**Kick-off: four-wheeled lunar rover prototype**

A planetary robotics laboratory needs a small rover for driving and mapping tests on its indoor bed of lunar soil simulant. We build one this year. It is a mid-priced research tool: cost matters, but less than reliable test days.

**Driving**
- At least 0.15 m/s, on slopes up to 20°.
- Travel sideways, and turn on the spot within a 700 mm circle.
- Keep all four wheels on the ground with any one of them on a 100 mm stone.
- At least 180 mm of clearance under the body.
- Two hours per charge at an average of 30 W.

**Size and mass**
- With the wheels straight, it fits a case 650 mm long, 450 wide and 600 high.
- No more than 10 kg with instruments; those on top weigh 0.5 kg.

**Instruments supplied**
- Laser scanner: 50 x 50 mm base, M3 on 40 x 40, 12 V. It needs a clear view over the rover when level, and 40° of tilt both ways.
- Web camera: 1/4-20 socket, lens at least 400 mm above ground.
- Computer: 85 x 56 mm, M2.5 on 58 x 49.
- Radio with two SMA aerials; 19 V charger with a 5.5 x 2.1 plug.

**Handling and safety**
- Fine, abrasive dust everywhere.
- Jolts of 3 g. Students will push 100 N on the nose, or on the tread of a blocked wheel, without damage.
- A stop button cuts the motors, as does a lost radio link. Releasing the button must not restart them.
- At open days it should look like a film-wrapped spacecraft.

We are a prototype workshop with turning, milling, printing and electronics benches. Suppliers offer casting, moulding, sheet work, extrusions, gears, grinding, circuit boards and coatings.

The designer's answer:

**1. The push governs, not the weight.** At 10 kg each wheel carries about 25 N, and 74 N in a 3 g jolt. The 100 N push is worse. Along or across a tread it makes 100 N x 0.1 m = 10 N m about the axle or the steering axis. On the nose, 200 mm ahead of the cross axle, it makes 20 N m.

**2. Two rockers keep four wheels down.** A rigid frame lifts a wheel as soon as another climbs. A pivoting front axle would cure that, but with a rear wheel on the 100 mm stone the body would roll asin(100/320) = 18°. With a rocker on each side and a differential between them, the roll is about 9°, and each rocker turns 8° against the body. The stops allow 15°.

**3. The box stands above the wheels.** Sideways travel rules out skid steering and two-wheel steering, so all four legs steer, from -75° to +90°. A spot turn needs 61°. At 90° a wheel's edge reaches the centre line, so the box's underside is at 253 mm, above the 200 mm wheels. The steering axes are 365 mm apart lengthwise and 200 across; the wheels stand 60 further out.

**4. Wheel radius equals stone height.** A smaller wheel would put its axle below the top of the stone. Each rim is 6061 tube, 45 mm wide, with 48 brass grousers 2.8 mm high.
- Slope: 34 N along 20°, plus about 23 N assumed for soft soil, is 14 N a wheel, or 1.4 N m.
- Step: lifting 25 N up a vertical face takes 2.5 N m.
- The 22 mm gear motor gives 3.3 N m at 105°/s, which is 0.18 m/s.

The motor lies in a 25 mm tube through the leg's foot, and the hub turns on two 6805 bearings round the tube's end. They are 19 mm apart: 100 N sideways at the ground puts 100 x 100/19 = 530 N on each, against a static 2950. An Oldham coupling passes torque alone to the hub, so the gearbox carries no wheel load.

**5. Sand must climb to reach the steering.** The steering motor stands upright over each leg. At its peak of 4.2 N m the wheel pulls 42 N; at the tread's outer edge, 82.5 mm out, that needs 3.5 N m of the motor's 4.4. The spindle's bearings are 21.5 mm apart and take 850 and 750 N from a push at the ground, against 1460 and 1260. A coaming 2.5 mm high rings the leg's well. A skirt hangs 2 mm down over it, and a felt ring presses on its top.

**6. A blocked wheel slips.** Neither gearbox bears 10 N m. A stronger gearbox would be larger and heavier at every corner, so each drives through a tolerance ring instead. The wheel's slips at 18 x 230 N x 0.15 x 7.25 mm = 4.5 N m, between the drive's peak of 4.2 and the gearbox's momentary 5.3. The steering's slips at 7, between 6.2 and 8. The bands are narrow, so each clutch is tried with a torque wrench before fitting.

**7. The differential fits in the axle and its housing.** A balance bar across the lid would take room from the instruments and put its joints in the dust. I use three mitre gears, module 1.5 with 16 teeth. Two lie in the axle tube's 26.6 mm bore with about 0.25 mm to spare all round, so larger ones don't fit; the third stands in a window in the tube's top. The nose push puts 10 N m on each side gear. I estimate 650 MPa at the tooth root and 1700 on the flank: a hardened case bears about 2100 and 2400 standing, though not running. The pinion's post is held at both ends.

**8. The rockers are tube.** Each is 22 x 2 mm. A sideways 100 N at the ground twists it with 22.4 N m. Across the tube's 18 mm bore, the knuckle's 4 mm pin sees 1.2 kN at each end, against 5.6. The joints are bonded as well.

**9. A screwed box with a gold skin.** Real film would tear whenever the box was opened, so the panels are polished and gold-anodised aluminium on a frame of four rails and two end frames. The floor is 3 mm, since the axle hangs from it; the lid is 2 and the sides 1.5. The battery sits at the rear to offset the overhanging nose. Crumpled foil covers the steering motors.

**10. The scanner looks over everything.** A mast of 20 x 20 slotted section puts its window from 485 to 502 mm above ground. The camera's top is at 472 and the tilt servo's at 482. Even with the scanner's whole 130 g at its top, 43 mm from the axis, tilting takes 0.055 N m of the servo's 0.2.

**11. One button cuts, and must brake.** The pack holds 11.1 V x 5.8 Ah = 64 Wh. All motors at their limits draw 11.2 A through a 16 A relay. The stop button, or 0.2 s without the computer's heartbeat, opens it; the computer's software must end the heartbeat when the radio link is lost. Only a new start command closes the relay. The computer stays on. A leg turned by hand makes its motor a generator, so a suppressor diode on each driver board holds the open rail to about 16 V.

Cutting the supply alone would leave the wheels free, and on a 20° slope 34 N pulls the rover down towards anyone below. So each driver board must also get a small changeover relay, its coil on the same line as the main relay's. Neither this relay nor the sixth core that it needs in the board's lead is in the model yet. When that line opens, the small relay will part the wheel motor from its bridge and short the winding, which brakes the wheel. It will do so with the pack flat or switched off too.

**12. Leads follow the joints.** Two leads to each corner leave the floor near the axle, where the rockers move least, and are tied along the rocker. The wheel's lead hangs in a loop beside the leg. Split grommets close round leads whose plugs have already passed the 20 mm holes.

**Making one rover, without tooling**
- Turned: rims, hubs, caps, motor tubes, barrels, axle, bushes and shafts. Seats on the 42CrMo4 spindles and rocker shafts are ground.
- Milled: legs, knuckles, rocker hubs, differential housing and end panels. Casting four legs would need a pattern and still leave every bore to machine.
- Laser-cut: flat panels, end frames, spokes and felts; brackets and grousers are also bent.
- Sawn: rails, rocker tubes and mast section.
- Printed in PA12: camera stand and cable reel.
- Bought: gear motors, gears, bearings, tolerance rings, servo, battery, controls and fasteners.

**Assembly**
1. Build treads, hubs, clutches and steering heads on the bench.
2. Pin and bond the rockers on a flat table; fit steering heads and legs.
3. Build the axle, meshing the pinion while rods hold both shafts' holes upright.
4. Screw the axle under the floor. Fit battery, boards and computer, then frame and panels.
5. Pin on the rockers, then fit motor tubes, wheels, couplings and caps.
6. Lay the harness and check slack through every joint's travel.
7. Fit the lid and scanner, home the steering and wrap the foil.

For service, the lid lifts 80 mm before its leads need unplugging. A wheel comes off after its cap, clutch, coupling and circlip.

**Check against the brief**
- Speed: 0.18 m/s by calculation at rated torque; to be tested near the end of a charge, when the voltage falls. At 8.4 V, which the empty pack gives with every motor at its limit, the idling 123°/s drops to 93, and the slope's torque takes 8 more: 0.149 m/s, just short. The slope alone draws less, so the voltage should stay higher; if the test still shows under 0.15 m/s, a slightly faster gear ratio is needed.
- 20° slope: torque met; grip to be tested.
- Sideways travel: met, all four legs steer to 90°. Spot turn: met, 615 mm circle.
- 100 mm stone: met, 8° of 15°.
- Clearance: met, 204 mm under the axle housing. The legs' feet are only 81 mm up.
- Case: met, 565 x 386 x 516 mm over the hub-cap screws.
- Mass: estimated 9.0 kg before the harness; to be weighed. Harness, boards' parts and the full 0.5 kg on top must first be added up against 10 kg.
- Two hours: 64/30 = 2.1 h; the 30 W average is to be tested. Not shown for an aged pack: if it yields under 60 Wh, a larger one is needed.
- Instruments: 0.5 kg allowed for on the lid. Level view met; tilt 45°; lens at 459 mm. Fixings met: M3 on 40 x 40, 1/4-20, M2.5 on 58 x 49; two SMA aerials and a 5.5 x 2.1 socket are drawn.
- Scanner's 12 V from a low pack: rests on the converter's rating; to be tested.
- Pushes and jolts: wheel and steering bearings, clutches and knuckle pins hold by calculation; the rest of the load path, above all gears and floor, to be tested.
- Dust, stop and lost link: to be tested, once the braking relays are in.
- Look: gold panels and foil; to be judged on the finished rover.
- Cost: not costed; parts and hours must be priced before release.

Trade-offs I accept: the steering has no absolute sensor and must be homed after its clutch slips. Its bearings have no preload. The timing of the gears' pin holes leaves the body level only within about 0.6°.

I also accept that the braked wheels will make the rover harder to push by hand when it is off. A shorted motor slows its wheel but doesn't lock it. Between level soil's 0.6 N m and the rated 3.3 the motor loses 15°/s, so the slope's 0.85 N m a wheel should turn it at 5°/s at most, a creep of 8 mm/s. Before release the creep left at 20° must be tested, and the laboratory asked whether it will do; if not, the wheel motors need holding brakes.

design.py (build123d, millimetres) builds the pieces and their assembly, and ends with product, the parts list, where each made piece names the folder of its shop programs. Its other words: bodies: what moves as one, the first standing still; joins: how the copies of a body hold; joints: a tree, each at 0 in the pose drawn; stops: copies that meet at the end of a range; couples: gears, screws, belts and cables; rolls: how it runs on the floor; springs: their two ends; cables: drawn only; order: each copy with the way it comes from, and how far; show: about six seconds of the product at work; along: threaded on before the wire is fixed; yearly: how many are made in a year; spec: the ratings, loads, sizes and flows of such a product; drives: what moves each axis; tools: tool points with their payload. Part 1 of 4:

FILE: design.py
"""Four-wheeled lunar rover prototype: a gold box on a differential cross axle, two rockers, four steered legs and four driven wheels."""

import functools
import math
import random

from build123d import *


# ---------------------------------------------------------------- layout
WHEEL_D, WHEEL_W = 200, 45
WHEELBASE, STEER_X = 365, 100
WHEEL_OFFSET = 60  # steering axis to the middle of the wheel
AXLE_Z, PIVOT_Z = WHEEL_D / 2, 224
ROCKER_RANGE, TILT_RANGE = 15, 45
STEER_RANGE = (-75, 90)  # the same way round on every leg: all four crab at 90, and on their stops the wheels of an axle stay 6 apart
CORNERS = {"front left": (-1, -1), "front right": (1, -1), "rear left": (-1, 1), "rear right": (1, 1)}
SIDES = {"left": -1, "right": 1}
STEERED = (6, 9, -3, -2)
ROLLED = (60, 30, 52.5, 37.5)
CLEAR = {1.6: 1.8, 2: 2.4, 2.5: 2.9, 3: 3.4, 4: 4.5, 5: 5.5}  # ISO 273 clearance holes
TRIPOD_D, TRIPOD_HOLE = 6.35, 6.6  # 1/4-20 tripod thread
HEADS = {"cap": {2: (3.8, 2, 1.5), 2.5: (4.5, 2.5, 2), 3: (5.5, 3, 2.5), 4: (7, 4, 3), 5: (8.5, 5, 4)},  # diameter, height, key
         "button": {2.5: (4.7, 1.4, 1.5), 3: (5.7, 1.65, 2), 4: (7.6, 2.2, 2.5), 5: (9.5, 2.75, 3), TRIPOD_D: (11, 3.3, 4)},
         "pan": {1.6: (3.2, 1.3, 1.6), 2: (4, 1.6, 2), 2.9: (5.5, 2.4, 2.9)},
         "countersunk": {3: (6.7, 1.85, 2)}}
WASHERS = {3: (7, 3.2, 0.5), 4: (9, 4.3, 0.8)}  # ISO 7089: outside, bore, thickness
EDGE, LEAD_IN, SLIDE = 0.3, 0.5, 0.02  # broken edge, lead-in chamfer, clearance of a sliding fit
SLIT = 1
# Loads: 3 g on a wheel, 100 N of a hand on the body's nose, on a rocker's end or against a blocked wheel, 30 N across the mast's head, at which the rover tips.

# ---------------------------------------------------------------- sealed bearings (bore, outside, width, outside of the inner ring)
WHEEL_BEARING = (25, 37, 7, 28.8)  # 6805; 19 apart, they take 530 N of their static 2950 when 100 N meet the tread from the side
STEER_BEARING = (12, 24, 6, 15.8)  # 6901; it takes 850 N of its static 1460 when 100 N meet the tread
TOP_BEARING = (15, 24, 5, 17.9)  # 6802, 21.5 above it: 750 N of 1260
ROCKER_BEARING = (12, 28, 8, 17.1)  # 6001
SEAL_RECESS, OUTER_LAND = 0.3, 1.6  # the seals lie below the rings' faces
# circlips (groove diameter, groove width, thickness, width, lug, gap)
WHEEL_CLIP = (23.9, 1.3, 1.2, 3, 4.4, 4.2)  # DIN 471 25 x 1.2
STEER_CLIP = (25.2, 1.3, 1.2, 2.6, 4.4, 5.2)  # DIN 472 24 x 1.2
ROCKER_CLIP = (29.4, 1.3, 1.2, 2.9, 4.8, 5.4)  # DIN 472 28 x 1.2
STEER_SHIM = (23.9, 17, 1)  # DIN 988 17 x 24 x 1, between the circlip and the outer ring
WAVE_WASHER, WAVE_FREE, WAVE_FITTED = (29, 25.3, 0.6), 1.3, 0.9  # it sets the wheel's bearings back to back with 60 N, and lies flat at 110

# ---------------------------------------------------------------- gear motors: 22 mm motors, with a 22 mm gearbox at the wheel and a 26 mm one at the steering
MOTOR_D, MOTOR_ROOM, GEARBOX_L = 22, 22.25, 37
WHEEL_CAN, WHEEL_ENCODER, ENCODER_D = 47, 15, 20
STEER_GEARBOX_D, STEER_ROOM, STEER_GEARBOX_L, STEER_CAN, STEER_ENCODER = 26, 26.1, 38, 32, 2
PILOT_D, PILOT_H, FACE_PCD, FACE_SCREWS, FACE_SCREW, FACE_THREAD, FACE_CLEAR = 9, 1.5, 15, 6, 2, 5, 2.2  # M2 in close holes
STEER_PILOT_D, STEER_PCD, STEER_SCREW, STEER_CLEAR = 12, 17.5, 2.5, 2.7  # M2.5 in close holes
SHAFT_D, SHAFT_L, KEY_W, KEY_L, KEY_R, KEYWAY_R = 6, 15, 2, 10, 3.8, 4  # DIN 6885 key 2 x 2: 200 MPa on its flank, and 115 in the shaft, when the wheel's clutch slips
STEER_SHAFT_L, STEER_KEY_L = 18, 14  # 225 and 175 MPa when the steering's clutch slips
SHAFT_ROOT, SHAFT_HEAD_D, SHAFT_HEAD = 7, 10, 2.5  # inside the gearbox
PLUG = (5, 9, 13)
PLUG_IN = 4

# ---------------------------------------------------------------- slip clutches: each gearbox drives a keyed bush, and a tolerance ring in its groove grips the bore round it
# 100 N on a blocked tread are 10 N m about either axis. The clutches let go above the drives' peak, and below what the gearboxes bear for a moment.
# Each is tried with a torque wrench before it goes in, and its ring changed if it lies outside its band.
WHEEL_CLUTCH = (16, 6, 18)  # bore, width, waves: 18 x 230 N x 0.15 x 7.25 mm = 4.5 N m; band 4.3 to 4.8, peak 4.2, gearbox 5.3
STEER_CLUTCH = (12, 14, 13)  # 13 x 680 N x 0.15 x 5.25 mm = 7 N m; band 6.5 to 7.5, peak 6.2, gearbox 8
CLUTCH_GROOVE, CLUTCH_STRIP, CLUTCH_PITCH, CLUTCH_WAVE_R, CLUTCH_HEM = 0.75, 0.2, 2.5, 1.1, 1
CLUTCH_SQUEEZE = (0.02, 0.1)  # a side, on the bush and in the bore: the waves are 0.12 higher than the gap
BUSH_PLAY, GROOVE_PLAY = 0.05, 0.1  # the bush's lands guide it in the bore
WHEEL_BUSH_L, WHEEL_BUSH_LAND, STEER_BUSH_L, STEER_BUSH_LAND = 10.5, 2.2, 17.5, 1

# ---------------------------------------------------------------- wheel; stations are measured outward from the steering axis
RIM_D, RIM_WALL, RIB_D, RIB_T = 194, 2.5, 168, 4
GROUSERS, GROUSER_T, GROUSER_H, GROUSER_TAIL, GROUSER_LIP, GROUSER_HOLES = 48, 0.5, 2.8, 5.8, 6.3, 39
SPOKES, SPOKE_T, SPOKE_ROOT, SPOKE_TIP, SPOKE_FILLET, SPOKE_SCREW_R = 4, 4, 24, 12, 6, 88.5
SPOKE_R = RIM_D / 2 - RIM_WALL - 0.2
SPOKES_AT = WHEEL_OFFSET - SPOKE_T
HUB_D, HUB_PILOT, HUB_PCD, HUB_THREAD, HUB_NOSE, HUB_SPIGOT, HUB_SHOULDER_D = 54, 41, 48, 9, 4, 2, 34.4
HUB_SEAT_D = WHEEL_BEARING[1] - 0.02  # N7
BEARING_SPAN = 19  # the tread's middle lies between the two
WHEEL_SEATS = (SPOKES_AT, SPOKES_AT + BEARING_SPAN)
HUB_AT, CAP_AT = SPOKES_AT - HUB_NOSE, WHEEL_SEATS[1] + WHEEL_BEARING[2]
HUB_L = CAP_AT + HUB_SPIGOT - HUB_AT
TUBE_D, TUBE_END, TUBE_TIP, TUBE_TIP_BORE, TUBE_COLLAR = WHEEL_BEARING[0], 4, 6.5, 21, 3.6  # the tip reaches past the end wall, under the outer bearing
TUBE_ROOM = GEARBOX_L + WHEEL_CAN
TUBE_L = TUBE_ROOM + TUBE_END + TUBE_TIP
TUBE_SINK_D, TUBE_SINK = 4.2, 2  # counterbores of the motor screws
FLANGE_D, FLANGE_T, FLANGE_FLAT = 29, 2, 13  # sunk in the leg: it sets the track, and its flat sets the motor's turn
TUBE_AT = CAP_AT + 3 - TUBE_L  # its end stands 3 beyond the bearings, for the circlip
MOTOR_AT = TUBE_AT + TUBE_ROOM
WHEEL_FELT = (WHEEL_BEARING[1], FLANGE_D - 1.2, 3)  # squeezed 13% on the collar
# An Oldham coupling passes torque alone from the gearbox to the cap: the arm slides in the ring's slot, and the ring's lugs slide across that in the cap.
FLOAT, LUG_W, LUG_PLAY, LUG_R, LUG_ROUND, LUG_ANGLE = 0.5, 8, 0.1, 24.5, 2, 45
OLDHAM_D, OLDHAM_BORE, OLDHAM_FLATS, OLDHAM_T, OLDHAM_PLAY = HUB_PILOT - 2 * FLOAT, 26.5, 35, 5.5, 0.25
ARM_D, ARM_T, ARM_BOSS_D, ARM_FILLET = 39, 3, 20, 4
ARM_AT = MOTOR_AT + SHAFT_L - WHEEL_BUSH_L
OLDHAM_AT = CAP_AT + HUB_SPIGOT + OLDHAM_PLAY
OLDHAM_SLOT = ARM_T + OLDHAM_PLAY
CAP_ROOM, CAP_WALL = HUB_SPIGOT + OLDHAM_T + 2 * OLDHAM_PLAY, 1.5
CAP_L = CAP_ROOM + CAP_WALL

# ---------------------------------------------------------------- leg and steering; heights of the leg are measured from the axle
LEG_W, LEG_DEEP, LEG_TOP, LEG_FOOT, LEG_TIP, LEG_SHOULDER, LEG_ROUND = 35, 32, 72, -19, 8, 18, 1
LEG_CLAMP = (13, -15.7)
FLANGE_ROOM, FLAT_ROOM, FLANGE_CORNER, KEEPER_AT, KEEPER_THREAD = 0.25, 0.05, 3, 18, 11  # the flange's seat, and the M5 screw whose head keeps it there
WELL_D, WELL, NOSE_GAP = 28.5, 23, 0.5  # the barrel's nose reaches down into the leg, and clears it by 0.75 all round
COAMING_D, COAMING = 31, 2.5  # it stands round the well's mouth, under the skirt
SOCKET_L, SOCKET_SPARE, CROSS_PIN, CROSS_PIN_L, CROSS_PIN_SUNK = 18, 1, 9, 26, 2.5  # the spindle's socket, below the well
WELL_FLOOR = LEG_TOP - WELL
SKIRT_D, SKIRT_H, SKIRT_FLARE = 34, 5, 1.5  # the barrel's foot: a ring of its own, bonded on, since a lathe can't hollow it beside the nose
SKIRT_GAP, SKIRT_PLAY, FELT_SQUEEZED = 0.5, 0.05, 2.5  # the skirt hangs 2 down over the coaming, so that sand must climb to reach the felt
SKIRT_Z, SKIRT_ROOM_D, SKIRT_ROOM = AXLE_Z + LEG_TOP + SKIRT_GAP, COAMING_D + 2 * SKIRT_GAP, COAMING + FELT_SQUEEZED - SKIRT_GAP
BARREL_D = 28
NOSE_D, NOSE_LIP, BARREL_ROOM_D, BARREL_ROOM, BARREL_WALL = 27, 7, 22.4, 3, 2.5
NOSE_Z = AXLE_Z + WELL_FLOOR + NOSE_GAP  # heights of the barrel are measured from the end of its nose
NOSE_L = SKIRT_Z + SKIRT_H + SKIRT_FLARE - NOSE_Z
STEER_FELT = (SKIRT_ROOM_D, NOSE_D - 0.6, 3)  # tight on the nose, and squeezed 17% on top of the coaming
STOP_PIN_D, STOP_PIN_L, STOP_PIN_IN, STOP_R, STOP_ANGLE, STOP_SLOT, STOP_DEEP, STOP_SPARE = 3, 14, 9, 12.6, 45, 4, 5, 0.5  # in the well's floor, behind the seal
STOP_ENDS = (STOP_ANGLE + STEER_RANGE[0] - STOP_SPARE, STOP_ANGLE + STEER_RANGE[1] + STOP_SPARE)
SPINDLE_COLLAR, SPINDLE_COLLAR_D, SPINDLE_STEP, SPINDLE_STEP_D, SPINDLE_BORE = 16, 17, 2, 14.5, 15.5  # the step and the collar each touch an inner ring only
BARREL_SEAT = NOSE_LIP + STEER_CLIP[1] + STEER_SHIM[2]
BARREL_SHOULDER = BARREL_SEAT + STEER_BEARING[2] + SPINDLE_COLLAR + TOP_BEARING[2]
BARREL_FACE = BARREL_SHOULDER + BARREL_ROOM + BARREL_WALL
SPINDLE_Z = AXLE_Z + WELL_FLOOR - SOCKET_L
SPINDLE_L = NOSE_Z + BARREL_SHOULDER - SPINDLE_Z
KNUCKLE_D, KNUCKLE_H, KNUCKLE_NOSE, KNUCKLE_NOSE_W, KNUCKLE_NECK, KNUCKLE_NECK_W, KNUCKLE_LIP, KNUCKLE_LIP_D = 34, 28, 23, 12, 19, 24, 2, 24  # its lip stands on the barrel
KNUCKLE_SCREW_Y, KNUCKLE_SCREW_Z, KNUCKLE_SEAT, KNUCKLE_SINK_D, SPIGOT_L, SPIGOT_PIN = -18, 7, 4.5, 6, 22, 12
DOWEL_D, DOWEL_L, DOWEL_Z, DOWEL_TIP_R, BARREL_NOTCH = 2.5, 6, 9, 11.5, (2.55, 5)  # the knuckle's dowel lies in the barrel's notch, and so sets the stops and the steering's zero
BARREL_L = PIVOT_Z + KNUCKLE_H / 2 - KNUCKLE_LIP - NOSE_Z
# foil cover: height above its hem, half width, reach beyond the rocker's end, reach along the rocker
FOIL_ROWS = [(-4, 17.5, 23, 30), (1, 18.8, 25, 30), (6, 19.8, 26, 30), (11, 20.3, 26.5, 30), (16, 20.5, 26.5, 30), (21, 20.5, 26.5, 30), (26, 20.5, 26.5, 30),
             (31, 20, 26.5, 30), (36.5, 19, 23.5, 28), (42, 17.5, 19, 24), (47, 16, 16.5, 20), (51, 15, 15, 18), (54.5, 13.5, 13.5, 16), (56.3, 11, 11, 13)]
FOIL_Z, FOIL_OPEN, FOIL_CREASES, FOIL_CRUMPLE = 207, 22, 20, 1.2
FOIL_T = 0.2

# ---------------------------------------------------------------- rockers and differential; stations are measured from the centre line
ROCKER_D, ROCKER_WALL, PIN_D = 22, 2, 4
GLUE_GAP = 0.25  # takes up the drawn tube's and the saw's tolerance
ROCKER_L = WHEELBASE - 2 * (KNUCKLE_NECK + GLUE_GAP)
AXLE_D, AXLE_BORE, AXLE_L = 32, 26.6, 169  # it ends 0.5 short of each rocker's hub
RING_D, RING_T, HOUSING_W = 40, 6.5, 33
HOUSING_SCREWS, HOUSING_THREAD, RING_PIN_D, RING_PIN_L = (23, 29), 9, 3, 6
# The mitre gears are the largest that the axle takes. A hand on the nose is a standing load of 650 MPa at the root and 1700 on the flank, where the hardened case bears about 2100 and 2400.
GEAR_MODULE, GEAR_TEETH, GEAR_FACE, GEAR_BACK, GEAR_HUB_D, GEAR_BORE, GEAR_PIN_D, GEAR_PIN_AT, BACKLASH = 1.5, 16, 6, 24, 20, 10, 4, 19.5, 0.15
# The body's level rests on the timing of the pins' holes. The gear maker drills each side gear's soft hub in a jig that locates in a tooth gap, and each shaft's two holes come from one setting.
GEAR_TIMING, GEAR_PIN_PLACE = 0.25, 0.05  # degrees off a tooth's centre line and mm along the axis, at most: with the backlash, the body stands level within 0.6 degrees
POST_D, POST_TIP_D, POST_TIP_AT, POST_SHOULDER_AT, WINDOW_SILL = 27, 6, -15.7, -12.4, 4  # heights from the axle
ROCKER_SHAFT_AT, INNER_BEARING_AT, OUTER_BEARING_AT, ROCKER_SHAFT_D = 9, 26, 62, 15
ROCKER_CLIP_AT = OUTER_BEARING_AT + ROCKER_BEARING[2]
ROCKER_FELT, ROCKER_FELT_AT = (ROCKER_BEARING[1] + 1.2, ROCKER_BEARING[0] - 1.6, 3), 71.5  # squeezed 15% between tube and shaft
TEE_D, TEE_L, TEE_BOSS_D, TEE_BOSS_AT, TEE_PIN_AT, NOTCH_AT = 30, 40, 27.6, 75, 80, 77
TEE_PINS, SHAFT_ROOM = (-13, 13), 13  # two pins place the hub on the tube, which the shaft passes with room to spare
TIES, TIE_W = (-115, -70, 70, 115), 2.5
LEAD_D = 3.5
TAPED_CONNECTOR, LEAD_SLEEVE, SLEEVE_AT, MAST_TIE_TAIL = (11, 8, 16), (6, LEAD_D, 14), 9, 28
PAIR_D, PAIR_SLEEVE_D, PAIR_SLEEVE_L, PAIR_SLEEVE_AT = 2, 4.5, 16, (-20.5, 0, 63)  # the front right motor's twisted pair hangs apart from the rest of its lead, close to the leg
STEER_CONNECTOR, STEER_CONNECTOR_AT = (8, 6, 14), 42  # on the rocker, from the steering axis

# ---------------------------------------------------------------- body
BODY_W, BODY_L, BODY_H, BODY_Y, BODY_Z = 152, 300, 90, -50, 253
END_T, END_ROUND, END_EDGE, SIDE_T, LID_T, SEAM = 2.5, 2, 1.5, 1.5, 2, 0.25
FLOOR_T, BAR, FRAME_T, FRAME_CORNER = 3, 10, 8, 4
PANEL_L = BODY_L - 2 * END_T
FRAME_W, FRAME_H = BODY_W - 2 * SIDE_T, BODY_H - FLOOR_T - LID_T
RAIL_L, RAIL_THREAD = PANEL_L - 2 * FRAME_T, 8
DECK_Z, LID_Z = BODY_Z + FLOOR_T, BODY_Z + BODY_H
FRAME_Z = DECK_Z + FRAME_H / 2
RAIL_X, RAIL_Z, FRAME_Y = (FRAME_W - BAR) / 2, (FRAME_H - BAR) / 2, (PANEL_L - FRAME_T) / 2
RAIL_SIDE_HOLES, RAIL_TOP_HOLES, FRAME_SIDE_HOLE, FRAME_TOP_HOLE = (-124, -62, 0, 62, 124), (-93, -31, 31, 93), 26, 35
END_HOLES = [(x, z) for x in (-RAIL_X, 0, RAIL_X) for z in (-RAIL_Z, RAIL_Z)]
SIDE_HOLES = [(y, s * RAIL_Z) for y in RAIL_SIDE_HOLES for s in (-1, 1)] + [(s * FRAME_Y, t * FRAME_SIDE_HOLE) for s in (-1, 1) for t in (-1, 1)]
PLATE_HOLES = [(s * RAIL_X, BODY_Y + y) for y in RAIL_TOP_HOLES for s in (-1, 1)] + [(s * FRAME_TOP_HOLE, BODY_Y + t * FRAME_Y) for s in (-1, 1) for t in (-1, 1)]

# ---------------------------------------------------------------- inside the body
BOARD_T, BOARD_CORNER, BOARD_HOLE, STANDOFF = 1.6, 3, 3.2, 8
DRIVER, DRIVER_HOLES, DRIVER_Y = (68, 46), (60, 38), 85
DRIVER_PLUGS = {"supply": (0, 17.5), "wheel": (-13, -17.5), "steering": (13, -17.5)}
POWER, POWER_HOLES, POWER_AT = (112, 80), (104, 72), (0, -79)
POWER_PLUGS = {"battery": (-40, 33), "switch": (-20, 33), "charge": (-33, 14), "thermistor": (-23, 12), "stop": (22, 34), "servo": (37, 34), "scanner": (-3, -25), "computer": (-22, -34),
               "front left": (-50, -9), "rear left": (-50, 10), "front right": (50, -9), "rear right": (50, 10)}
COMPUTER, COMPUTER_HOLES, COMPUTER_AT, COMPUTER_STANDOFF = (85, 56, 1.5), (58, 49), (-22, -152), 10  # Raspberry Pi outline, placed by its holes
BATTERY, BATTERY_Y, VOLTS = (57, 69, 38), 54.5, 11.1
PAD, PAD_SQUEEZED = (50, 30, 3), 2
SHEET_T, STEEL_T = 1.5, 2  # strap and camera bracket, scanner's brackets; bent to a radius of one thickness
STRAP_W, STRAP_SPAN, STRAP_L, STRAP_HOLES = 30, 58, 90, 80
TONGUE_W, TONGUE_DROP, TONGUE_L = 16, 14, BATTERY[1] / 2 + 0.3 + SHEET_T
IMU, RADIO, RADIO_AT = (20, 16, 5), (24, 54, 9), (28, -9)
FLOOR_GROMMET, FLOOR_GROMMET_AT = (20, 7.5, 24, FLOOR_T), (52, 26)  # hole, bore, flange, panel; the hole passes the leads' plugs, and the grommet is split to go round the leads
GROMMET_RIM, GROMMET_LIP, GROMMET_SPLIT = 2, 2.5, 0.2
STOP_HOLE, STOP_AT, STOP_TRAVEL, STOP_NECK, STOP_PANEL = 16.2, (0, 18), 4, 9.5, 2
SWITCH_HOLE, SWITCH_RELIEF, SWITCH_AT, JACK_HOLE, JACK_AT = (28.7, 22), 2.1, (-36, 18), 8.2, (42, 18)
SWITCH_RIM, SWITCH_BODY, SWITCH_TAB, SWITCH_TAB_PITCH, SWITCH_TILT = (31, 25, 2.2), (28.2, 21.7, 17), (0.8, 6.3, 9), 10, 8

# ---------------------------------------------------------------- on the lid
PROFILE, PROFILE_SLOT, PROFILE_LIP, PROFILE_DEEP, PROFILE_ROOM, PROFILE_WEB, PROFILE_CORE, PROFILE_ROUND = 20, 5, 1.8, 6.3, 11, 1.5, 4.2, 1.5  # 20 x 20, slot 5
MAST_AT, POST_L, MAST_BAR_L, MAST_BAR_AHEAD, POST_THREAD, MAST_SINK_D = (-55, -160), 85, 80, 35, 15, 9
MAST_BAR_Z = LID_Z + POST_L + PROFILE / 2
GUSSET_W, GUSSET_H, GUSSET_T, GUSSET_LAND, GUSSET_R = 31, 36, 10, 3, 45
GUSSET_SIDE_SCREW, GUSSET_FOOT_SCREW, GUSSET_THREAD, M4_SINK_D, M4_SEAT = 26, 10, 8, 7.5, 3
REEL_D, REEL_W, REEL_CHEEK, REEL_CORE, REEL_Y, REEL_HOLE, REEL_HOLE_R = 26, 11, 2.5, 19, -140, 3, 6.7
SERVO, SERVO_AXIS, HORN_D, HORN_T, HORN_PCD = (23, 20, 34), 24.5, 18, 3, 12
SERVO_SOCKET, SERVO_SOCKET_AT = (3.5, 4, 8), (8, 6)  # the bus's spare socket, in the front face
SERVO_X, TILT_Y = -67, -165  # the face that carries the horn
SERVO_FOOT = MAST_BAR_Z + PROFILE / 2
TILT_Z = SERVO_FOOT + SERVO_AXIS
SERVO_HOLES = [(x, z) for x in (-6, 6) for z in (10, 28)]
SERVO_BRACKET_L, SERVO_BRACKET_H, SERVO_BRACKET_HOLES = 34, 32, (12, 27)
SCANNER_W, SCANNER_BASE, SCANNER_WINDOW, SCANNER_RING, SCANNER_TOP, SCANNER_D, SCANNER_HOLES = 50, 35, 17, 8.5, 5, 39, 40
CRADLE_GAP, CRADLE_EAR, SCANNER_DROP = 2.5, 20, 22.5
SCANNER_X = SERVO_X - HORN_T - STEEL_T - CRADLE_GAP - SCANNER_W / 2
STAND_AT, STAND_W, STAND_H, STAND_WALL, STAND_BASE_D, STAND_BASE, STAND_PCD = (42, -162), 17, 94, 2.5, 46, 4, 35
STAND_WINDOW, STAND_SCREWS, STAND_BOSS, STAND_PILOT = (11, 7, 28, 6), (88, 80), 8, 2.3  # the window: width at top and bottom, height, sill
CAMERA_SHELF, CAMERA_APRON = 19, 22
CAMERA_Z = LID_Z + STAND_H + 2 * SHEET_T
CAMERA_BODY, CAMERA_BODY_AT, CAMERA_LENS_D, CAMERA_LENS_L, CAMERA_LENS_AT, CAMERA_PAN = (50, 22, 18), (6, 0, 23), 24, 13, (-6, -10, 19.5), -15
AERIAL_X, AERIAL_Y, AERIAL_D, AERIAL_H, AERIAL_HOLE = 44, -55, 5.5, 73, 6.5
MAST_GROMMET, CAMERA_GROMMET = (20, 7.5, 24, LID_T), (20, 3.2, 24, LID_T)  # their holes pass a USB or an Ethernet plug
MAST_GROMMET_AT, CAMERA_GROMMET_AT = (-23, -110), (52, -125)
SCANNER_LEAD_D = 2.5  # the scanner's supply

UP = (Align.CENTER, Align.CENTER, Align.MIN)
DOWN = (Align.CENTER, Align.CENTER, Align.MAX)

# ---------------------------------------------------------------- turned sections: outside and inside, from the lower end up, as (diameter, z) or (diameter, z, chamfer)
RIM_BORE = RIM_D - 2 * RIM_WALL
RIM = ([(RIM_D, 0, EDGE), (RIM_D, WHEEL_W, EDGE)],
       [(RIM_BORE, 0, LEAD_IN), (RIM_BORE, WHEEL_W / 2), (RIB_D, WHEEL_W / 2), (RIB_D, WHEEL_W / 2 + RIB_T), (RIM_BORE, WHEEL_W / 2 + RIB_T), (RIM_BORE, WHEEL_W, LEAD_IN)])
HUB_BODY, HUB_SHOULDER = (WHEEL_OFFSET - HUB_AT, CAP_AT - HUB_AT), (WHEEL_SEATS[0] + WHEEL_BEARING[2] - HUB_AT, WHEEL_SEATS[1] - HUB_AT)
HUB = ([(HUB_PILOT, 0, EDGE), (HUB_PILOT, HUB_BODY[0]), (HUB_D, HUB_BODY[0], EDGE), (HUB_D, HUB_BODY[1], EDGE), (HUB_PILOT - 0.05, HUB_BODY[1]), (HUB_PILOT - 0.05, HUB_L, EDGE)],
       [(HUB_SEAT_D, 0, LEAD_IN), (HUB_SEAT_D, HUB_SHOULDER[0]), (HUB_SHOULDER_D, HUB_SHOULDER[0]), (HUB_SHOULDER_D, HUB_SHOULDER[1]), (HUB_SEAT_D, HUB_SHOULDER[1]), (HUB_SEAT_D, HUB_L, LEAD_IN)])
HUB_CAP = ([(HUB_D, 0, EDGE), (HUB_D, CAP_L, EDGE)], [(HUB_PILOT, 0, EDGE), (HUB_PILOT, CAP_ROOM), (0, CAP_ROOM), (0, CAP_L)])
DRIVE_ARM = ([(ARM_BOSS_D, 0, EDGE), (ARM_BOSS_D, WHEEL_BUSH_L - ARM_T), (ARM_D, WHEEL_BUSH_L - ARM_T, EDGE), (ARM_D, WHEEL_BUSH_L, EDGE)], [(WHEEL_CLUTCH[0], 0, LEAD_IN), (WHEEL_CLUTCH[0], WHEEL_BUSH_L, EDGE)])
WHEEL_BUSH, STEER_BUSH = (([(bore - BUSH_PLAY, 0, EDGE), (bore - BUSH_PLAY, length, EDGE)], [(SHAFT_D, 0, EDGE), (SHAFT_D, length, EDGE)])
                          for bore, length in ((WHEEL_CLUTCH[0], WHEEL_BUSH_L), (STEER_CLUTCH[0], STEER_BUSH_L)))
TUBE_SEAT = WHEEL_SEATS[0] - WAVE_FITTED - TUBE_AT
FLANGE_AT = LEG_W / 2 - FLANGE_T - TUBE_AT
MOTOR_TUBE = ([(TUBE_D - SLIDE, 0, EDGE), (TUBE_D - SLIDE, FLANGE_AT), (FLANGE_D, FLANGE_AT, EDGE), (FLANGE_D, FLANGE_AT + FLANGE_T), (TUBE_D, FLANGE_AT + FLANGE_T), (TUBE_D, TUBE_SEAT - TUBE_COLLAR),
               (FLANGE_D, TUBE_SEAT - TUBE_COLLAR), (FLANGE_D, TUBE_SEAT, EDGE), (TUBE_D, TUBE_SEAT), (TUBE_D, TUBE_L, EDGE)],
              [(MOTOR_ROOM, 0, EDGE), (MOTOR_ROOM, TUBE_ROOM), (PILOT_D, TUBE_ROOM), (PILOT_D, TUBE_L - TUBE_TIP), (TUBE_TIP_BORE, TUBE_L - TUBE_TIP), (TUBE_TIP_BORE, TUBE_L, EDGE)])
BARREL = ([(NOSE_D, 0, EDGE), (NOSE_D, NOSE_L), (BARREL_D - SLIDE, NOSE_L), (BARREL_D - SLIDE, BARREL_L, EDGE)],
          [(STEER_BEARING[1], 0, EDGE), (STEER_BEARING[1], BARREL_SHOULDER), (BARREL_ROOM_D, BARREL_SHOULDER), (BARREL_ROOM_D, BARREL_FACE - BARREL_WALL), (STEER_PILOT_D, BARREL_FACE - BARREL_WALL),
           (STEER_PILOT_D, BARREL_FACE), (STEER_ROOM, BARREL_FACE), (STEER_ROOM, BARREL_L, EDGE)])
SKIRT = ([(SKIRT_D, 0, EDGE), (SKIRT_D, SKIRT_H), (BARREL_D, SKIRT_H + SKIRT_FLARE)],
         [(SKIRT_ROOM_D, 0), (SKIRT_ROOM_D, SKIRT_ROOM), (NOSE_D + SKIRT_PLAY, SKIRT_ROOM), (NOSE_D + SKIRT_PLAY, SKIRT_H + SKIRT_FLARE)])
SPINDLE_D, SPINDLE_TOP = STEER_BEARING[0], SPINDLE_L - TOP_BEARING[2]
SPINDLE_SEAT = SPINDLE_TOP - SPINDLE_COLLAR
SPINDLE = ([(SPINDLE_D - SLIDE, 0, LEAD_IN), (SPINDLE_D - SLIDE, SOCKET_L + 1), (SPINDLE_D, SOCKET_L + 2), (SPINDLE_D, SPINDLE_SEAT), (SPINDLE_STEP_D, SPINDLE_SEAT), (SPINDLE_STEP_D, SPINDLE_SEAT + SPINDLE_STEP),
            (SPINDLE_COLLAR_D, SPINDLE_SEAT + SPINDLE_STEP, EDGE), (SPINDLE_COLLAR_D, SPINDLE_TOP), (TOP_BEARING[0], SPINDLE_TOP), (TOP_BEARING[0], SPINDLE_L, EDGE)],
           [(0, 0), (0, SPINDLE_L - SPINDLE_BORE), (STEER_CLUTCH[0], SPINDLE_L - SPINDLE_BORE), (STEER_CLUTCH[0], SPINDLE_L, LEAD_IN)])
AXLE = ([(AXLE_D, -AXLE_L / 2, LEAD_IN), (AXLE_D, AXLE_L / 2, LEAD_IN)],
        [(ROCKER_BEARING[1], -AXLE_L / 2, LEAD_IN), (ROCKER_BEARING[1], -INNER_BEARING_AT), (AXLE_BORE, -INNER_BEARING_AT), (AXLE_BORE, INNER_BEARING_AT), (ROCKER_BEARING[1], INNER_BEARING_AT), (ROCKER_BEARING[1], AXLE_L / 2, LEAD_IN)])
JOURNAL_D, ROCKER_SHAFT_END = ROCKER_BEARING[0], STEER_X + TEE_D / 2
ROCKER_SHAFT = ([(GEAR_BORE - SLIDE, ROCKER_SHAFT_AT, LEAD_IN), (GEAR_BORE - SLIDE, GEAR_BACK), (JOURNAL_D, GEAR_BACK, EDGE), (JOURNAL_D, INNER_BEARING_AT + ROCKER_BEARING[2]), (ROCKER_SHAFT_D, INNER_BEARING_AT + ROCKER_BEARING[2]),
                 (ROCKER_SHAFT_D, OUTER_BEARING_AT), (JOURNAL_D, OUTER_BEARING_AT), (JOURNAL_D, ROCKER_CLIP_AT + 1), (JOURNAL_D - SLIDE, ROCKER_CLIP_AT + 2), (JOURNAL_D - SLIDE, ROCKER_SHAFT_END, LEAD_IN)],
                [(0, ROCKER_SHAFT_AT), (0, ROCKER_SHAFT_END)])
SLEEVE_WALL, SLEEVE_PLAY = 1.2, 0.1  # between the outer rings of a pair of bearings
STEER_SLEEVE, ROCKER_SLEEVE = (([(d - SLEEVE_PLAY, 0, EDGE), (d - SLEEVE_PLAY, length, EDGE)], [(d - SLEEVE_PLAY - 2 * SLEEVE_WALL, 0), (d - SLEEVE_PLAY - 2 * SLEEVE_WALL, length)])
                               for d, length in ((STEER_BEARING[1], SPINDLE_COLLAR), (ROCKER_BEARING[1], OUTER_BEARING_AT - INNER_BEARING_AT - ROCKER_BEARING[2])))
HOUSING_H = BODY_Z - PIVOT_Z
POST_JOURNAL_D = GEAR_BORE - 0.04
# The post bears at both ends: its tip in the axle's wall, its head in the housing, under the floor.
PINION_POST = ([(POST_TIP_D - SLIDE, POST_TIP_AT, EDGE), (POST_TIP_D - SLIDE, POST_SHOULDER_AT), (POST_JOURNAL_D, POST_SHOULDER_AT, LEAD_IN), (POST_JOURNAL_D, GEAR_BACK + 0.05),
                (POST_D - SLIDE, GEAR_BACK + 0.05, LEAD_IN), (POST_D - SLIDE, HOUSING_H - 0.05, EDGE)],
               [(0, POST_TIP_AT), (0, HOUSING_H - 0.05)])


# ================================================================ helpers
def polar(r, angle):
    return r * math.cos(math.radians(angle)), r * math.sin(math.radians(angle))


def ring_of(r, count, start=0):
    return [polar(r, start + 360 * k / count) for k in range(count)]


def grid_of(size, at=(0, 0)):
    return [(at[0] + s * size[0] / 2, at[1] + t * size[1] / 2) for s in (-1, 1) for t in (-1, 1)]


def facing(point, way):
    """A place whose z points that way: a screw's head, a hole's mouth."""
    return Plane(point, z_dir=way).location


def chamfered(section):
    """The outside and the inside of a turned section as (radius, z), with their chamfers cut."""
    outside, inside = section
    loop = [(d / 2, z, *c) for d, z, *c in outside + inside[::-1]]
    cut = []
    for k, (r, z, *c) in enumerate(loop):
        near = (loop[k - 1], loop[(k + 1) % len(loop)])
        cut.append([(r + (p[0] - r) * c[0] / math.dist(p[:2], (r, z)), z + (p[1] - z) * c[0] / math.dist(p[:2], (r, z))) for p in near] if c else [(r, z)])
    return sum(cut[:len(outside)], []), sum(cut[len(outside):], [])[::-1]


def half_section(section):
    outside, inside = chamfered(section)
    return Face(Wire.make_polygon([(r, 0, z) for r, z in outside + inside[::-1]]))


def annulus(outside, inside, z=0):
    return Face(Wire.make_circle(outside / 2, Plane.XY.offset(z)), [Wire.make_circle(inside / 2, Plane.XY.offset(z))])


def angle_section(along, up, thickness, plane):
    """The edge view of an angle whose outer corner is the origin, bent to a radius of one thickness."""
    with BuildSketch(plane) as edge:
        s = math.copysign(thickness, along)
        t = math.copysign(thickness, up)
        Polygon((0, 0), (along, 0), (along, t), (s, t), (s, up), (0, up), align=None)
        fillet(edge.vertices().sort_by_distance((0, 0))[0], 2 * thickness)
        fillet(edge.vertices().sort_by_distance((s, t))[0], thickness)
    return edge.sketch


# ================================================================ wheel
GROUSER_ANGLES = [(k - 0.5) * 360 / GROUSERS for k in range(GROUSERS)]
GROUSER_ROWS = [(WHEEL_W + s * GROUSER_HOLES) / 2 for s in (-1, 1)]
FACE_HOLES, STEER_HOLES = ring_of(FACE_PCD / 2, FACE_SCREWS), ring_of(STEER_PCD / 2, FACE_SCREWS)


def make_rim():
    with BuildPart() as rim:
        revolve(half_section(RIM), Axis.Z)
        with Locations([facing((*polar(RIM_D / 2, a), z), (*polar(1, a), 0)) for a in GROUSER_ANGLES for z in GROUSER_ROWS]):
            Hole(1.6 / 2, RIM_WALL + 1)  # M1.6
        with PolarLocations(SPOKE_SCREW_R, SPOKES):
            Hole(3 / 2)  # M3
    return rim.part


def make_grouser():
    with BuildPart() as grouser:
        extrude(Pos(GROUSER_LIP, 0) * angle_section(-GROUSER_LIP - GROUSER_TAIL, GROUSER_H, GROUSER_T, Plane.XZ), WHEEL_W / 2, both=True)
        with GridLocations(0, GROUSER_HOLES, 1, 2):
            Hole(CLEAR[1.6] / 2)
    return grouser.part


def spoke_outline():
    with BuildSketch() as outline:
        with PolarLocations(0, SPOKES):
            Polygon((0, -SPOKE_ROOT / 2), (SPOKE_R, -SPOKE_TIP / 2), (SPOKE_R, SPOKE_TIP / 2), (0, SPOKE_ROOT / 2), align=None)
        Circle(SPOKE_R, mode=Mode.INTERSECT)
        Circle(HUB_D / 2)
        fillet(outline.vertices().filter_by(lambda v: math.hypot(v.X, v.Y) < HUB_D), SPOKE_FILLET)
        Circle(HUB_PILOT / 2 + 0.15, mode=Mode.SUBTRACT)
    return outline.sketch


SPOKE_HOLES = ring_of(HUB_PCD / 2, SPOKES) + ring_of(SPOKE_SCREW_R, SPOKES)


def make_spoke_plate():
    with BuildPart() as plate:
        extrude(spoke_outline(), SPOKE_T, dir=(0, 0, 1))
        with Locations(SPOKE_HOLES):
            Hole(CLEAR[3] / 2)
    return plate.part


HUB_HOLES = [((*p, z), (0, 0, s)) for z, s in zip(HUB_BODY, (-1, 1)) for p in SPOKE_HOLES[:SPOKES]]


def make_hub():
    with BuildPart() as hub:
        revolve(half_section(HUB), Axis.Z)
        with Locations([facing(*hole) for hole in HUB_HOLES]):
            Hole(3 / 2, HUB_THREAD)  # M3, for the spokes at one end and the cap at the other
    return hub.part


def lug_slot():
    with BuildSketch() as slot:
        RectangleRounded(2 * (LUG_R + FLOAT) + LUG_PLAY, LUG_W + LUG_PLAY, LUG_ROUND, rotation=LUG_ANGLE)
    return slot.sketch


def make_hub_cap():
    with BuildPart() as cap:
        revolve(half_section(HUB_CAP), Axis.Z)
        extrude(lug_slot(), CAP_ROOM, mode=Mode.SUBTRACT)
        with PolarLocations(HUB_PCD / 2, SPOKES):
            Hole(CLEAR[3] / 2)
    return cap.part


def oldham_outline():
    with BuildSketch() as outline:
        Circle(OLDHAM_D / 2)
        Rectangle(OLDHAM_FLATS, OLDHAM_D + 2, mode=Mode.INTERSECT)  # the lugs' roots clear the cap
        RectangleRounded(2 * LUG_R, LUG_W, LUG_ROUND)
        fillet(outline.vertices().filter_by(lambda v: abs(abs(v.X) - OLDHAM_FLATS / 2) < 0.01 and abs(v.Y) < LUG_W), LUG_ROUND)
    return outline.sketch


def make_oldham_ring():
    with BuildPart() as ring:
        extrude(oldham_outline(), OLDHAM_T, dir=(0, 0, 1))
        Hole(OLDHAM_BORE / 2)
        with Locations((0, 0, OLDHAM_T)):
            Box(LUG_W + LUG_PLAY, OLDHAM_D + 2, OLDHAM_SLOT, align=DOWN, mode=Mode.SUBTRACT)  # the arm's slot
    return ring.part


def arm_outline():
    with BuildSketch() as outline:
        Circle(ARM_BOSS_D / 2)
        Rectangle(ARM_D + 2, LUG_W)
        fillet(outline.vertices().filter_by(lambda v: abs(v.X) < ARM_BOSS_D / 2), ARM_FILLET)
    return outline.sketch


def make_drive_arm():
    with BuildPart() as arm:
        revolve(half_section(DRIVE_ARM), Axis.Z)
        extrude(arm_outline(), WHEEL_BUSH_L, dir=(0, 0, 1), mode=Mode.INTERSECT)
    return arm.part


def clutch_bush(section, clutch, land):
    (bore, width, _), length = clutch, section[0][-1][1]
    with BuildPart() as bush:
        revolve(half_section(section), Axis.Z)
        extrude(annulus(bore, bore - 2 * CLUTCH_GROOVE, land), width + GROOVE_PLAY, mode=Mode.SUBTRACT)  # the tolerance ring's groove
        Box(KEYWAY_R, KEY_W, length, align=(Align.MIN, Align.CENTER, Align.MIN), mode=Mode.SUBTRACT)  # DIN 6885 keyway
    return bush.part


def make_wheel_bush():
    return clutch_bush(WHEEL_BUSH, WHEEL_CLUTCH, WHEEL_BUSH_LAND)


def make_steering_bush():
    return clutch_bush(STEER_BUSH, STEER_CLUTCH, STEER_BUSH_LAND)


CLIP_GROOVE = CAP_AT + WHEEL_CLIP[2] - WHEEL_CLIP[1] - TUBE_AT  # the wave washer holds the circlip against its outer flank


def make_motor_tube():
    with BuildPart() as tube:
        revolve(half_section(MOTOR_TUBE), Axis.Z)
        extrude(annulus(FLANGE_D, WHEEL_CLIP[0], CLIP_GROOVE), WHEEL_CLIP[1], mode=Mode.SUBTRACT)  # DIN 471 groove
        with Locations((FLANGE_FLAT, 0, FLANGE_AT)):
            Box(FLANGE_D, FLANGE_D, FLANGE_T, align=(Align.MIN, Align.CENTER, Align.MIN), mode=Mode.SUBTRACT)  # the flat
        with Locations([(*p, TUBE_L - TUBE_TIP) for p in FACE_HOLES]):
            CounterBoreHole(FACE_CLEAR / 2, TUBE_SINK_D / 2, TUBE_SINK, TUBE_END)
    return tube.part


def flat_ring(outside, inside, thickness):
    with BuildPart() as ring:
        extrude(annulus(outside, inside), thickness)
    return ring.part


def make_wheel_felt():
    return flat_ring(*WHEEL_FELT)


def make_steering_felt():
    return flat_ring(*STEER_FELT)


def make_rocker_felt():
    return flat_ring(*ROCKER_FELT)


# ================================================================ leg and steering
def leg_outline(top=LEG_TOP):
    with BuildSketch(Plane.XZ) as outline:
        Polygon((LEG_W / 2, LEG_FOOT), (LEG_W / 2, top), (-LEG_W / 2, top), (-LEG_W / 2, LEG_TOP - LEG_SHOULDER), (LEG_W / 2 - LEG_TIP, LEG_FOOT), align=None)
        fillet(outline.vertices(), LEG_ROUND)
    return outline.sketch


def flange_seat():
    with BuildSketch(Plane.YZ.offset(LEG_W / 2)) as seat:
        Circle(FLANGE_D / 2 + FLANGE_ROOM)
        with Locations((0, -FLANGE_FLAT - FLAT_ROOM)):
            Rectangle(FLANGE_D, FLANGE_D, align=(Align.CENTER, Align.MAX), mode=Mode.SUBTRACT)
        fillet(seat.vertices().group_by(Axis.Y)[0], FLANGE_CORNER)
    return seat.sketch


def make_leg():
    with BuildPart() as leg:
        extrude(leg_outline(), LEG_DEEP / 2, both=True)
        with Locations((0, 0, LEG_TOP)):
            Cylinder(COAMING_D / 2, COAMING, align=UP)
        extrude(flange_seat(), FLANGE_T, dir=(-1, 0, 0), mode=Mode.SUBTRACT)
        with Locations(facing((LEG_W / 2 - FLANGE_T, 0, 0), (1, 0, 0))):
            CounterSinkHole(TUBE_D / 2, TUBE_D / 2 + EDGE, counter_sink_angle=90)
        with Locations(facing((LEG_W / 2, 0, KEEPER_AT), (1, 0, 0))):
            Hole(5 / 2, KEEPER_THREAD)  # M5
        with Locations(facing((LEG_W / 2, 0, WELL_FLOOR - CROSS_PIN), (1, 0, 0))):
            Hole(PIN_D / 2)
        with Locations((0, 0, LEG_TOP + COAMING)):
            CounterSinkHole(WELL_D / 2, WELL_D / 2 + EDGE, COAMING + WELL, 90)
        with Locations((0, 0, WELL_FLOOR)):
            CounterSinkHole(SPINDLE_D / 2, SPINDLE_D / 2 + LEAD_IN, SOCKET_L + SOCKET_SPARE, 90)
        with Locations((*polar(STOP_R, STOP_ANGLE), WELL_FLOOR)):
            Hole(STOP_PIN_D / 2, STOP_PIN_IN)
        Box(LEG_W, SLIT, -LEG_FOOT, align=DOWN, mode=Mode.SUBTRACT)  # the foot clamps the motor tube
        with Locations(facing((LEG_CLAMP[0], LEG_DEEP / 2, LEG_CLAMP[1]), (0, 1, 0))):
            CounterBoreHole(3 / 2, CLEAR[3] / 2, LEG_DEEP / 2)  # clear on one side of the slit, M3 on the other
    return leg.part


def make_spindle():
    with BuildPart() as spindle:
        revolve(half_section(SPINDLE), Axis.Z)
        with Locations(facing((0, 0, SOCKET_L - CROSS_PIN), (1, 0, 0))):
            Hole(PIN_D / 2)
    return spindle.part


def make_steering_barrel():
    with BuildPart() as barrel:
        revolve(half_section(BARREL), Axis.Z)
        with Locations((0, 0, NOSE_LIP)):
            Cylinder(STEER_CLIP[0] / 2, STEER_CLIP[1], align=UP, mode=Mode.SUBTRACT)  # DIN 472 groove
        with Locations([(*p, BARREL_FACE) for p in STEER_HOLES]):
            Hole(STEER_CLEAR / 2, BARREL_WALL)
        with BuildSketch():
            SlotArc(Edge.make_circle(STOP_R, start_angle=STOP_ENDS[0], end_angle=STOP_ENDS[1]), STOP_SLOT)
        extrude(amount=STOP_DEEP, dir=(0, 0, 1), mode=Mode.SUBTRACT)  # the leg's stop pin runs here
        with Locations((0, 0, BARREL_L)):
            Box(BARREL_D, *BARREL_NOTCH, align=(Align.MIN, Align.CENTER, Align.MAX), mode=Mode.SUBTRACT)  # it looks outward
    return barrel.part


def make_steering_skirt():
    with BuildPart() as skirt:
        revolve(half_section(SKIRT), Axis.Z)
    return skirt.part


def make_steering_sleeve():
    with BuildPart() as sleeve:
        revolve(half_section(STEER_SLEEVE), Axis.Z)
    return sleeve.part


def knuckle_outline():
    def tangent(x, y, way):
        return polar(KNUCKLE_D / 2, math.degrees(math.atan2(y, x) + way * math.acos(KNUCKLE_D / 2 / math.hypot(x, y))))

    nose, neck = (KNUCKLE_NOSE_W / 2, -KNUCKLE_NOSE), (KNUCKLE_NECK_W / 2, KNUCKLE_NECK)
    with BuildSketch() as outline:
        with BuildLine():
            Polyline((0, nose[1]), nose, tangent(*nose, 1))
            RadiusArc(tangent(*nose, 1), tangent(*neck, -1), -KNUCKLE_D / 2)
            Polyline(tangent(*neck, -1), neck, (0, neck[1]))
            mirror(about=Plane.YZ)
        make_face()
    return outline.sketch


SPIGOT_D = ROCKER_D - 2 * ROCKER_WALL - GLUE_GAP

def make_knuckle():
    with BuildPart() as knuckle:
        extrude(knuckle_outline(), KNUCKLE_H / 2, both=True)
        with Locations(facing((0, KNUCKLE_NECK, 0), (0, 1, 0))):
            Cylinder(SPIGOT_D / 2, SPIGOT_L, align=UP)
        chamfer(knuckle.faces().sort_by(Axis.Y)[-1].edges(), LEAD_IN)
        with Locations(facing((0, 0, -KNUCKLE_H / 2), (0, 0, -1))):
            CounterSinkHole(BARREL_D / 2, BARREL_D / 2 + EDGE, KNUCKLE_H - KNUCKLE_LIP, 90)
            Hole(KNUCKLE_LIP_D / 2)
        with Locations(facing((0, 0, DOWEL_Z), (1, 0, 0))):
            Hole(DOWEL_D / 2)  # through both walls, so that one knuckle suits every corner; the dowel goes in the outer one
        Box(SLIT, KNUCKLE_NOSE, KNUCKLE_H, align=(Align.CENTER, Align.MAX, Align.CENTER), mode=Mode.SUBTRACT)  # the nose clamps the barrel
        with Locations([facing((0, KNUCKLE_SCREW_Y, s * KNUCKLE_SCREW_Z), (1, 0, 0)) for s in (-1, 1)]):
            Hole(3 / 2)  # M3
            Cylinder(CLEAR[3] / 2, KNUCKLE_D, align=UP, mode=Mode.SUBTRACT)
            with Locations((0, 0, KNUCKLE_SEAT)):
                Cylinder(KNUCKLE_SINK_D / 2, KNUCKLE_D, align=UP, mode=Mode.SUBTRACT)
        with Locations((0, KNUCKLE_NECK + SPIGOT_PIN)):
            Hole(PIN_D / 2)
    return knuckle.part


def foil_shape(grow=0):
    """The room inside the crumpled foil, or with grow its outside."""
    chance, rings = random.Random(7), []
    for row, (z, across, beyond, along) in enumerate(FOIL_ROWS):
        before, after = FOIL_ROWS[max(row - 1, 0)], FOIL_ROWS[min(row + 1, len(FOIL_ROWS) - 1)]
        lean = math.atan2(before[1] - after[1], after[0] - before[0])
        top, ring = row == len(FOIL_ROWS) - 1, []
        for k in range(FOIL_CREASES):
            c, s = polar(1, 360 * (k + row / 2 + chance.uniform(-0.25, 0.25)) / FOIL_CREASES)
            crumple = FOIL_CRUMPLE * min(1, (FOIL_ROWS[-1][0] + 2 - z) / 10)  # it lies smoother on the encoder
            out = chance.uniform(-crumple, crumple) + grow * (math.tan(math.pi / 4 - lean / 2) if top else math.cos(lean))
            up = chance.uniform(-crumple, crumple) * (0 < row and not top) + grow * (1 if top else math.sin(lean))
            ring.append(Vector((across + out) * c, ((along if s > 0 else beyond) + out) * s, z + up))
        rings.append(ring)
    facets = [rings[0][::-1], rings[-1]]
    for low, high in zip(rings, rings[1:]):
        for k in range(FOIL_CREASES):
            facets += [(low[k - 1], low[k], high[k - 1]), (high[k - 1], low[k], high[k])]
    return Solid(Shell([Face(Wire.make_polygon(f)) for f in facets]))


def make_foil_cover():
    with BuildPart() as cover:
        add(foil_shape(FOIL_T))
        add(foil_shape(), mode=Mode.SUBTRACT)
        split(bisect_by=Plane.XY)  # the hem
        split(bisect_by=Plane.XZ.offset(-FOIL_OPEN))  # the rocker and the leads leave here
    return cover.part


# ================================================================ rockers and differential
ROCKER_PINS = [s * (WHEELBASE / 2 - KNUCKLE_NECK - SPIGOT_PIN) for s in (-1, 1)]


def make_rocker_tube():
    with BuildPart() as tube:
        extrude(Plane.XZ * annulus(ROCKER_D, ROCKER_D - 2 * ROCKER_WALL), ROCKER_L / 2, both=True)
        with Locations([(0, y) for y in (*ROCKER_PINS, *TEE_PINS)]):
            Hole(PIN_D / 2)
        with Locations(facing((0, 0, 0), (1, 0, 0))):
            Hole(SHAFT_ROOM / 2)
    return tube.part


def tee_outline():
    with BuildSketch(Plane.XZ) as outline:
        Circle(TEE_D / 2)
        Rectangle(TEE_D / 2, TEE_D, align=(Align.MAX, Align.CENTER))
    return outline.sketch


def make_rocker_hub():
    with BuildPart() as hub:
        extrude(tee_outline(), TEE_L / 2, both=True)
        with Locations(facing((TEE_BOSS_AT - STEER_X, 0, 0), (1, 0, 0))):
            Cylinder(TEE_BOSS_D / 2, STEER_X - TEE_BOSS_AT - TEE_D / 2, align=UP)
        chamfer(hub.faces().sort_by(Axis.X)[0].edges(), LEAD_IN)
        with Locations(facing((0, TEE_L / 2, 0), (0, 1, 0))):
            CounterSinkHole((ROCKER_D + GLUE_GAP) / 2, (ROCKER_D + GLUE_GAP) / 2 + LEAD_IN, counter_sink_angle=90)
        with Locations(facing((TEE_BOSS_AT - STEER_X, 0, 0), (-1, 0, 0))):
            CounterSinkHole(JOURNAL_D / 2, JOURNAL_D / 2 + LEAD_IN, counter_sink_angle=90)
        with Locations((TEE_PIN_AT - STEER_X, 0), *[(0, y) for y in TEE_PINS]):
            Hole(PIN_D / 2)
    return hub.part


def make_rocker_shaft():
    with BuildPart() as shaft:
        revolve(half_section(ROCKER_SHAFT), Axis.Z)
        with Locations(facing((0, 0, GEAR_PIN_AT), (1, 0, 0))):
            Hole(GEAR_PIN_D / 2)
        with Locations(facing((0, 0, TEE_PIN_AT), (1, 0, 0))):
            Hole(PIN_D / 2)
    return shaft.part


def make_rocker_sleeve():
    with BuildPart() as sleeve:
        revolve(half_section(ROCKER_SLEEVE), Axis.Z)
    return sleeve.part


RING_PINS = [s * (HOUSING_W - RING_T) / 2 for s in (-1, 1)]


def notch_outline():
    """What the hub's pin sweeps: at either end of the range it lies along a flank of both notches."""
    flank = [Vector(along, PIN_D / 2).rotate(Axis.Z, ROCKER_RANGE) for along in (AXLE_D / 4, AXLE_D)]
    with BuildSketch() as outline:
        with PolarLocations(0, 2):
            Polygon(*[(p.X, -p.Y) for p in flank], *[(p.X, p.Y) for p in flank[::-1]], align=None)
    return outline.sketch


def make_axle_tube():
    """Along z; its top is -x."""
    with BuildPart() as axle:
        revolve(half_section(AXLE), Axis.Z)
        with Locations([(0, 0, s * (ROCKER_CLIP_AT + ROCKER_CLIP[1] / 2)) for s in (-1, 1)]):
            Cylinder(ROCKER_CLIP[0] / 2, ROCKER_CLIP[1], mode=Mode.SUBTRACT)  # DIN 472 grooves
        for s in (-1, 1):
            extrude(Pos(0, 0, s * NOTCH_AT) * notch_outline(), AXLE_L / 2 - NOTCH_AT, dir=(0, 0, s), mode=Mode.SUBTRACT)
        with Locations(facing((-AXLE_D / 2, 0, 0), (-1, 0, 0))):
            Hole(POST_D / 2, AXLE_D / 2 - WINDOW_SILL)  # the pinion's window
            Hole(POST_TIP_D / 2)
        with Locations([facing((0, AXLE_D / 2, z), (0, 1, 0)) for z in RING_PINS]):
            Hole(RING_PIN_D / 2, AXLE_D / 4)
    return axle.part


def housing_outline():
    with BuildSketch(Plane.YZ) as outline:
        Circle(RING_D / 2)
        Rectangle(RING_D, HOUSING_H, align=(Align.CENTER, Align.MIN))
    return outline.sketch


HOUSING_BORE = AXLE_D + 0.1  # room for the retaining compound


def make_differential_housing():
    with BuildPart() as housing:
        extrude(housing_outline(), HOUSING_W / 2, both=True)
        with Locations(facing((HOUSING_W / 2, 0, 0), (1, 0, 0))):
            CounterSinkHole(HOUSING_BORE / 2, HOUSING_BORE / 2 + LEAD_IN, counter_sink_angle=90)
        Box(HOUSING_W - 2 * RING_T, RING_D, RING_D, align=DOWN, mode=Mode.SUBTRACT)  # leaves the two rings
        with Locations((0, 0, HOUSING_H)):
            CounterSinkHole(POST_D / 2, POST_D / 2 + EDGE, HOUSING_H, 90)
            with Locations(grid_of(HOUSING_SCREWS)):
                Hole(4 / 2, HOUSING_THREAD)  # M4
        with Locations([facing((x, RING_D / 2, 0), (0, 1, 0)) for x in RING_PINS]):
            Hole(RING_PIN_D / 2, RING_D / 4)
    return housing.part


def make_pinion_post():
    with BuildPart() as post:
        revolve(half_section(PINION_POST), Axis.Z)
    return post.part


def mitre_gear(pinned):
    """A stock mitre gear, with the apex of its pitch cone at the origin and a tooth toward +x."""
    pitch_r, lean = GEAR_MODULE * GEAR_TEETH / 2, math.sqrt(0.5)
    cone = pitch_r / lean  # also the pitch radius of the teeth on the back cone
    toe, base = 1 - GEAR_FACE / cone, cone * math.cos(math.radians(20))
    tip, root = (pitch_r + GEAR_MODULE * lean, pitch_r - GEAR_MODULE * lean), (pitch_r - 1.25 * GEAR_MODULE * lean, pitch_r + 1.25 * GEAR_MODULE * lean)

    def involute(r):
        a = math.acos(min(base / r, 1))
        return math.tan(a) - a

    def flank(height, side, scale):
        half = (math.pi * GEAR_MODULE + BACKLASH) / 4 / cone + involute(cone + height) - involute(cone)
        rise = (cone + height) * math.cos(half) - cone
        return Vector(pitch_r + rise * lean, side * (cone + height) * math.sin(half), pitch_r - rise * lean) * scale

    def gap(scale):
        low, high = -1.25 * GEAR_MODULE, 1.2 * GEAR_MODULE
        return Wire([*(Edge.make_three_point_arc(*(flank(h, s, scale) for h in (low, 0, high))) for s in (-1, 1)), *(Edge.make_line(flank(h, -1, scale), flank(h, 1, scale)) for h in (low, high))])

    with BuildPart() as gear:
        with BuildSketch(Plane.XZ):
            Polygon((GEAR_BORE / 2, root[1] * toe), (root[0] * toe - 0.2, root[1] * toe), (tip[0] * toe, tip[1] * toe), tip, (GEAR_HUB_D / 2, 2 * pitch_r - GEAR_HUB_D / 2), (GEAR_HUB_D / 2, GEAR_BACK), (GEAR_BORE / 2, GEAR_BACK), align=None)
        revolve(axis=Axis.Z)
        with PolarLocations(0, GEAR_TEETH, 180 / GEAR_TEETH):
            add(Solid.make_loft([gap(toe - 0.05), gap(1.05)], ruled=True), mode=Mode.SUBTRACT)
        if pinned:
            with Locations(facing((0, 0, GEAR_PIN_AT), (1, 0, 0))):
                Hole(GEAR_PIN_D / 2)  # timed: on the centre line of a tooth
    return gear.part


# ================================================================ body
FLOOR_GROMMETS = [(s * FLOOR_GROMMET_AT[0], t * FLOOR_GROMMET_AT[1]) for s, t in CORNERS.values()]
STRAP_SCREWS = [(s * STRAP_HOLES / 2, BATTERY_Y) for s in (-1, 1)]
DRIVER_SCREWS = [p for s in (-1, 1) for p in grid_of(DRIVER_HOLES, (s * DRIVER_Y, 0))]
STAND_HOLES = ring_of(STAND_PCD / 2, 3, 60)
GUSSET_SCREW_AT = (MAST_AT[0] + PROFILE / 2 + GUSSET_FOOT_SCREW, MAST_AT[1])
AERIALS = [(s * AERIAL_X, AERIAL_Y) for s in (-1, 1)]


def panel_outline(length, width, holes, at=(0, 0)):
    """A flat panel with its holes, as (diameter, places)."""
    with BuildSketch() as outline:
        with Locations(at):
            Rectangle(length, width)
        for d, places in holes:
            with Locations(places):
                Circle(d / 2, mode=Mode.SUBTRACT)
    return outline.sketch
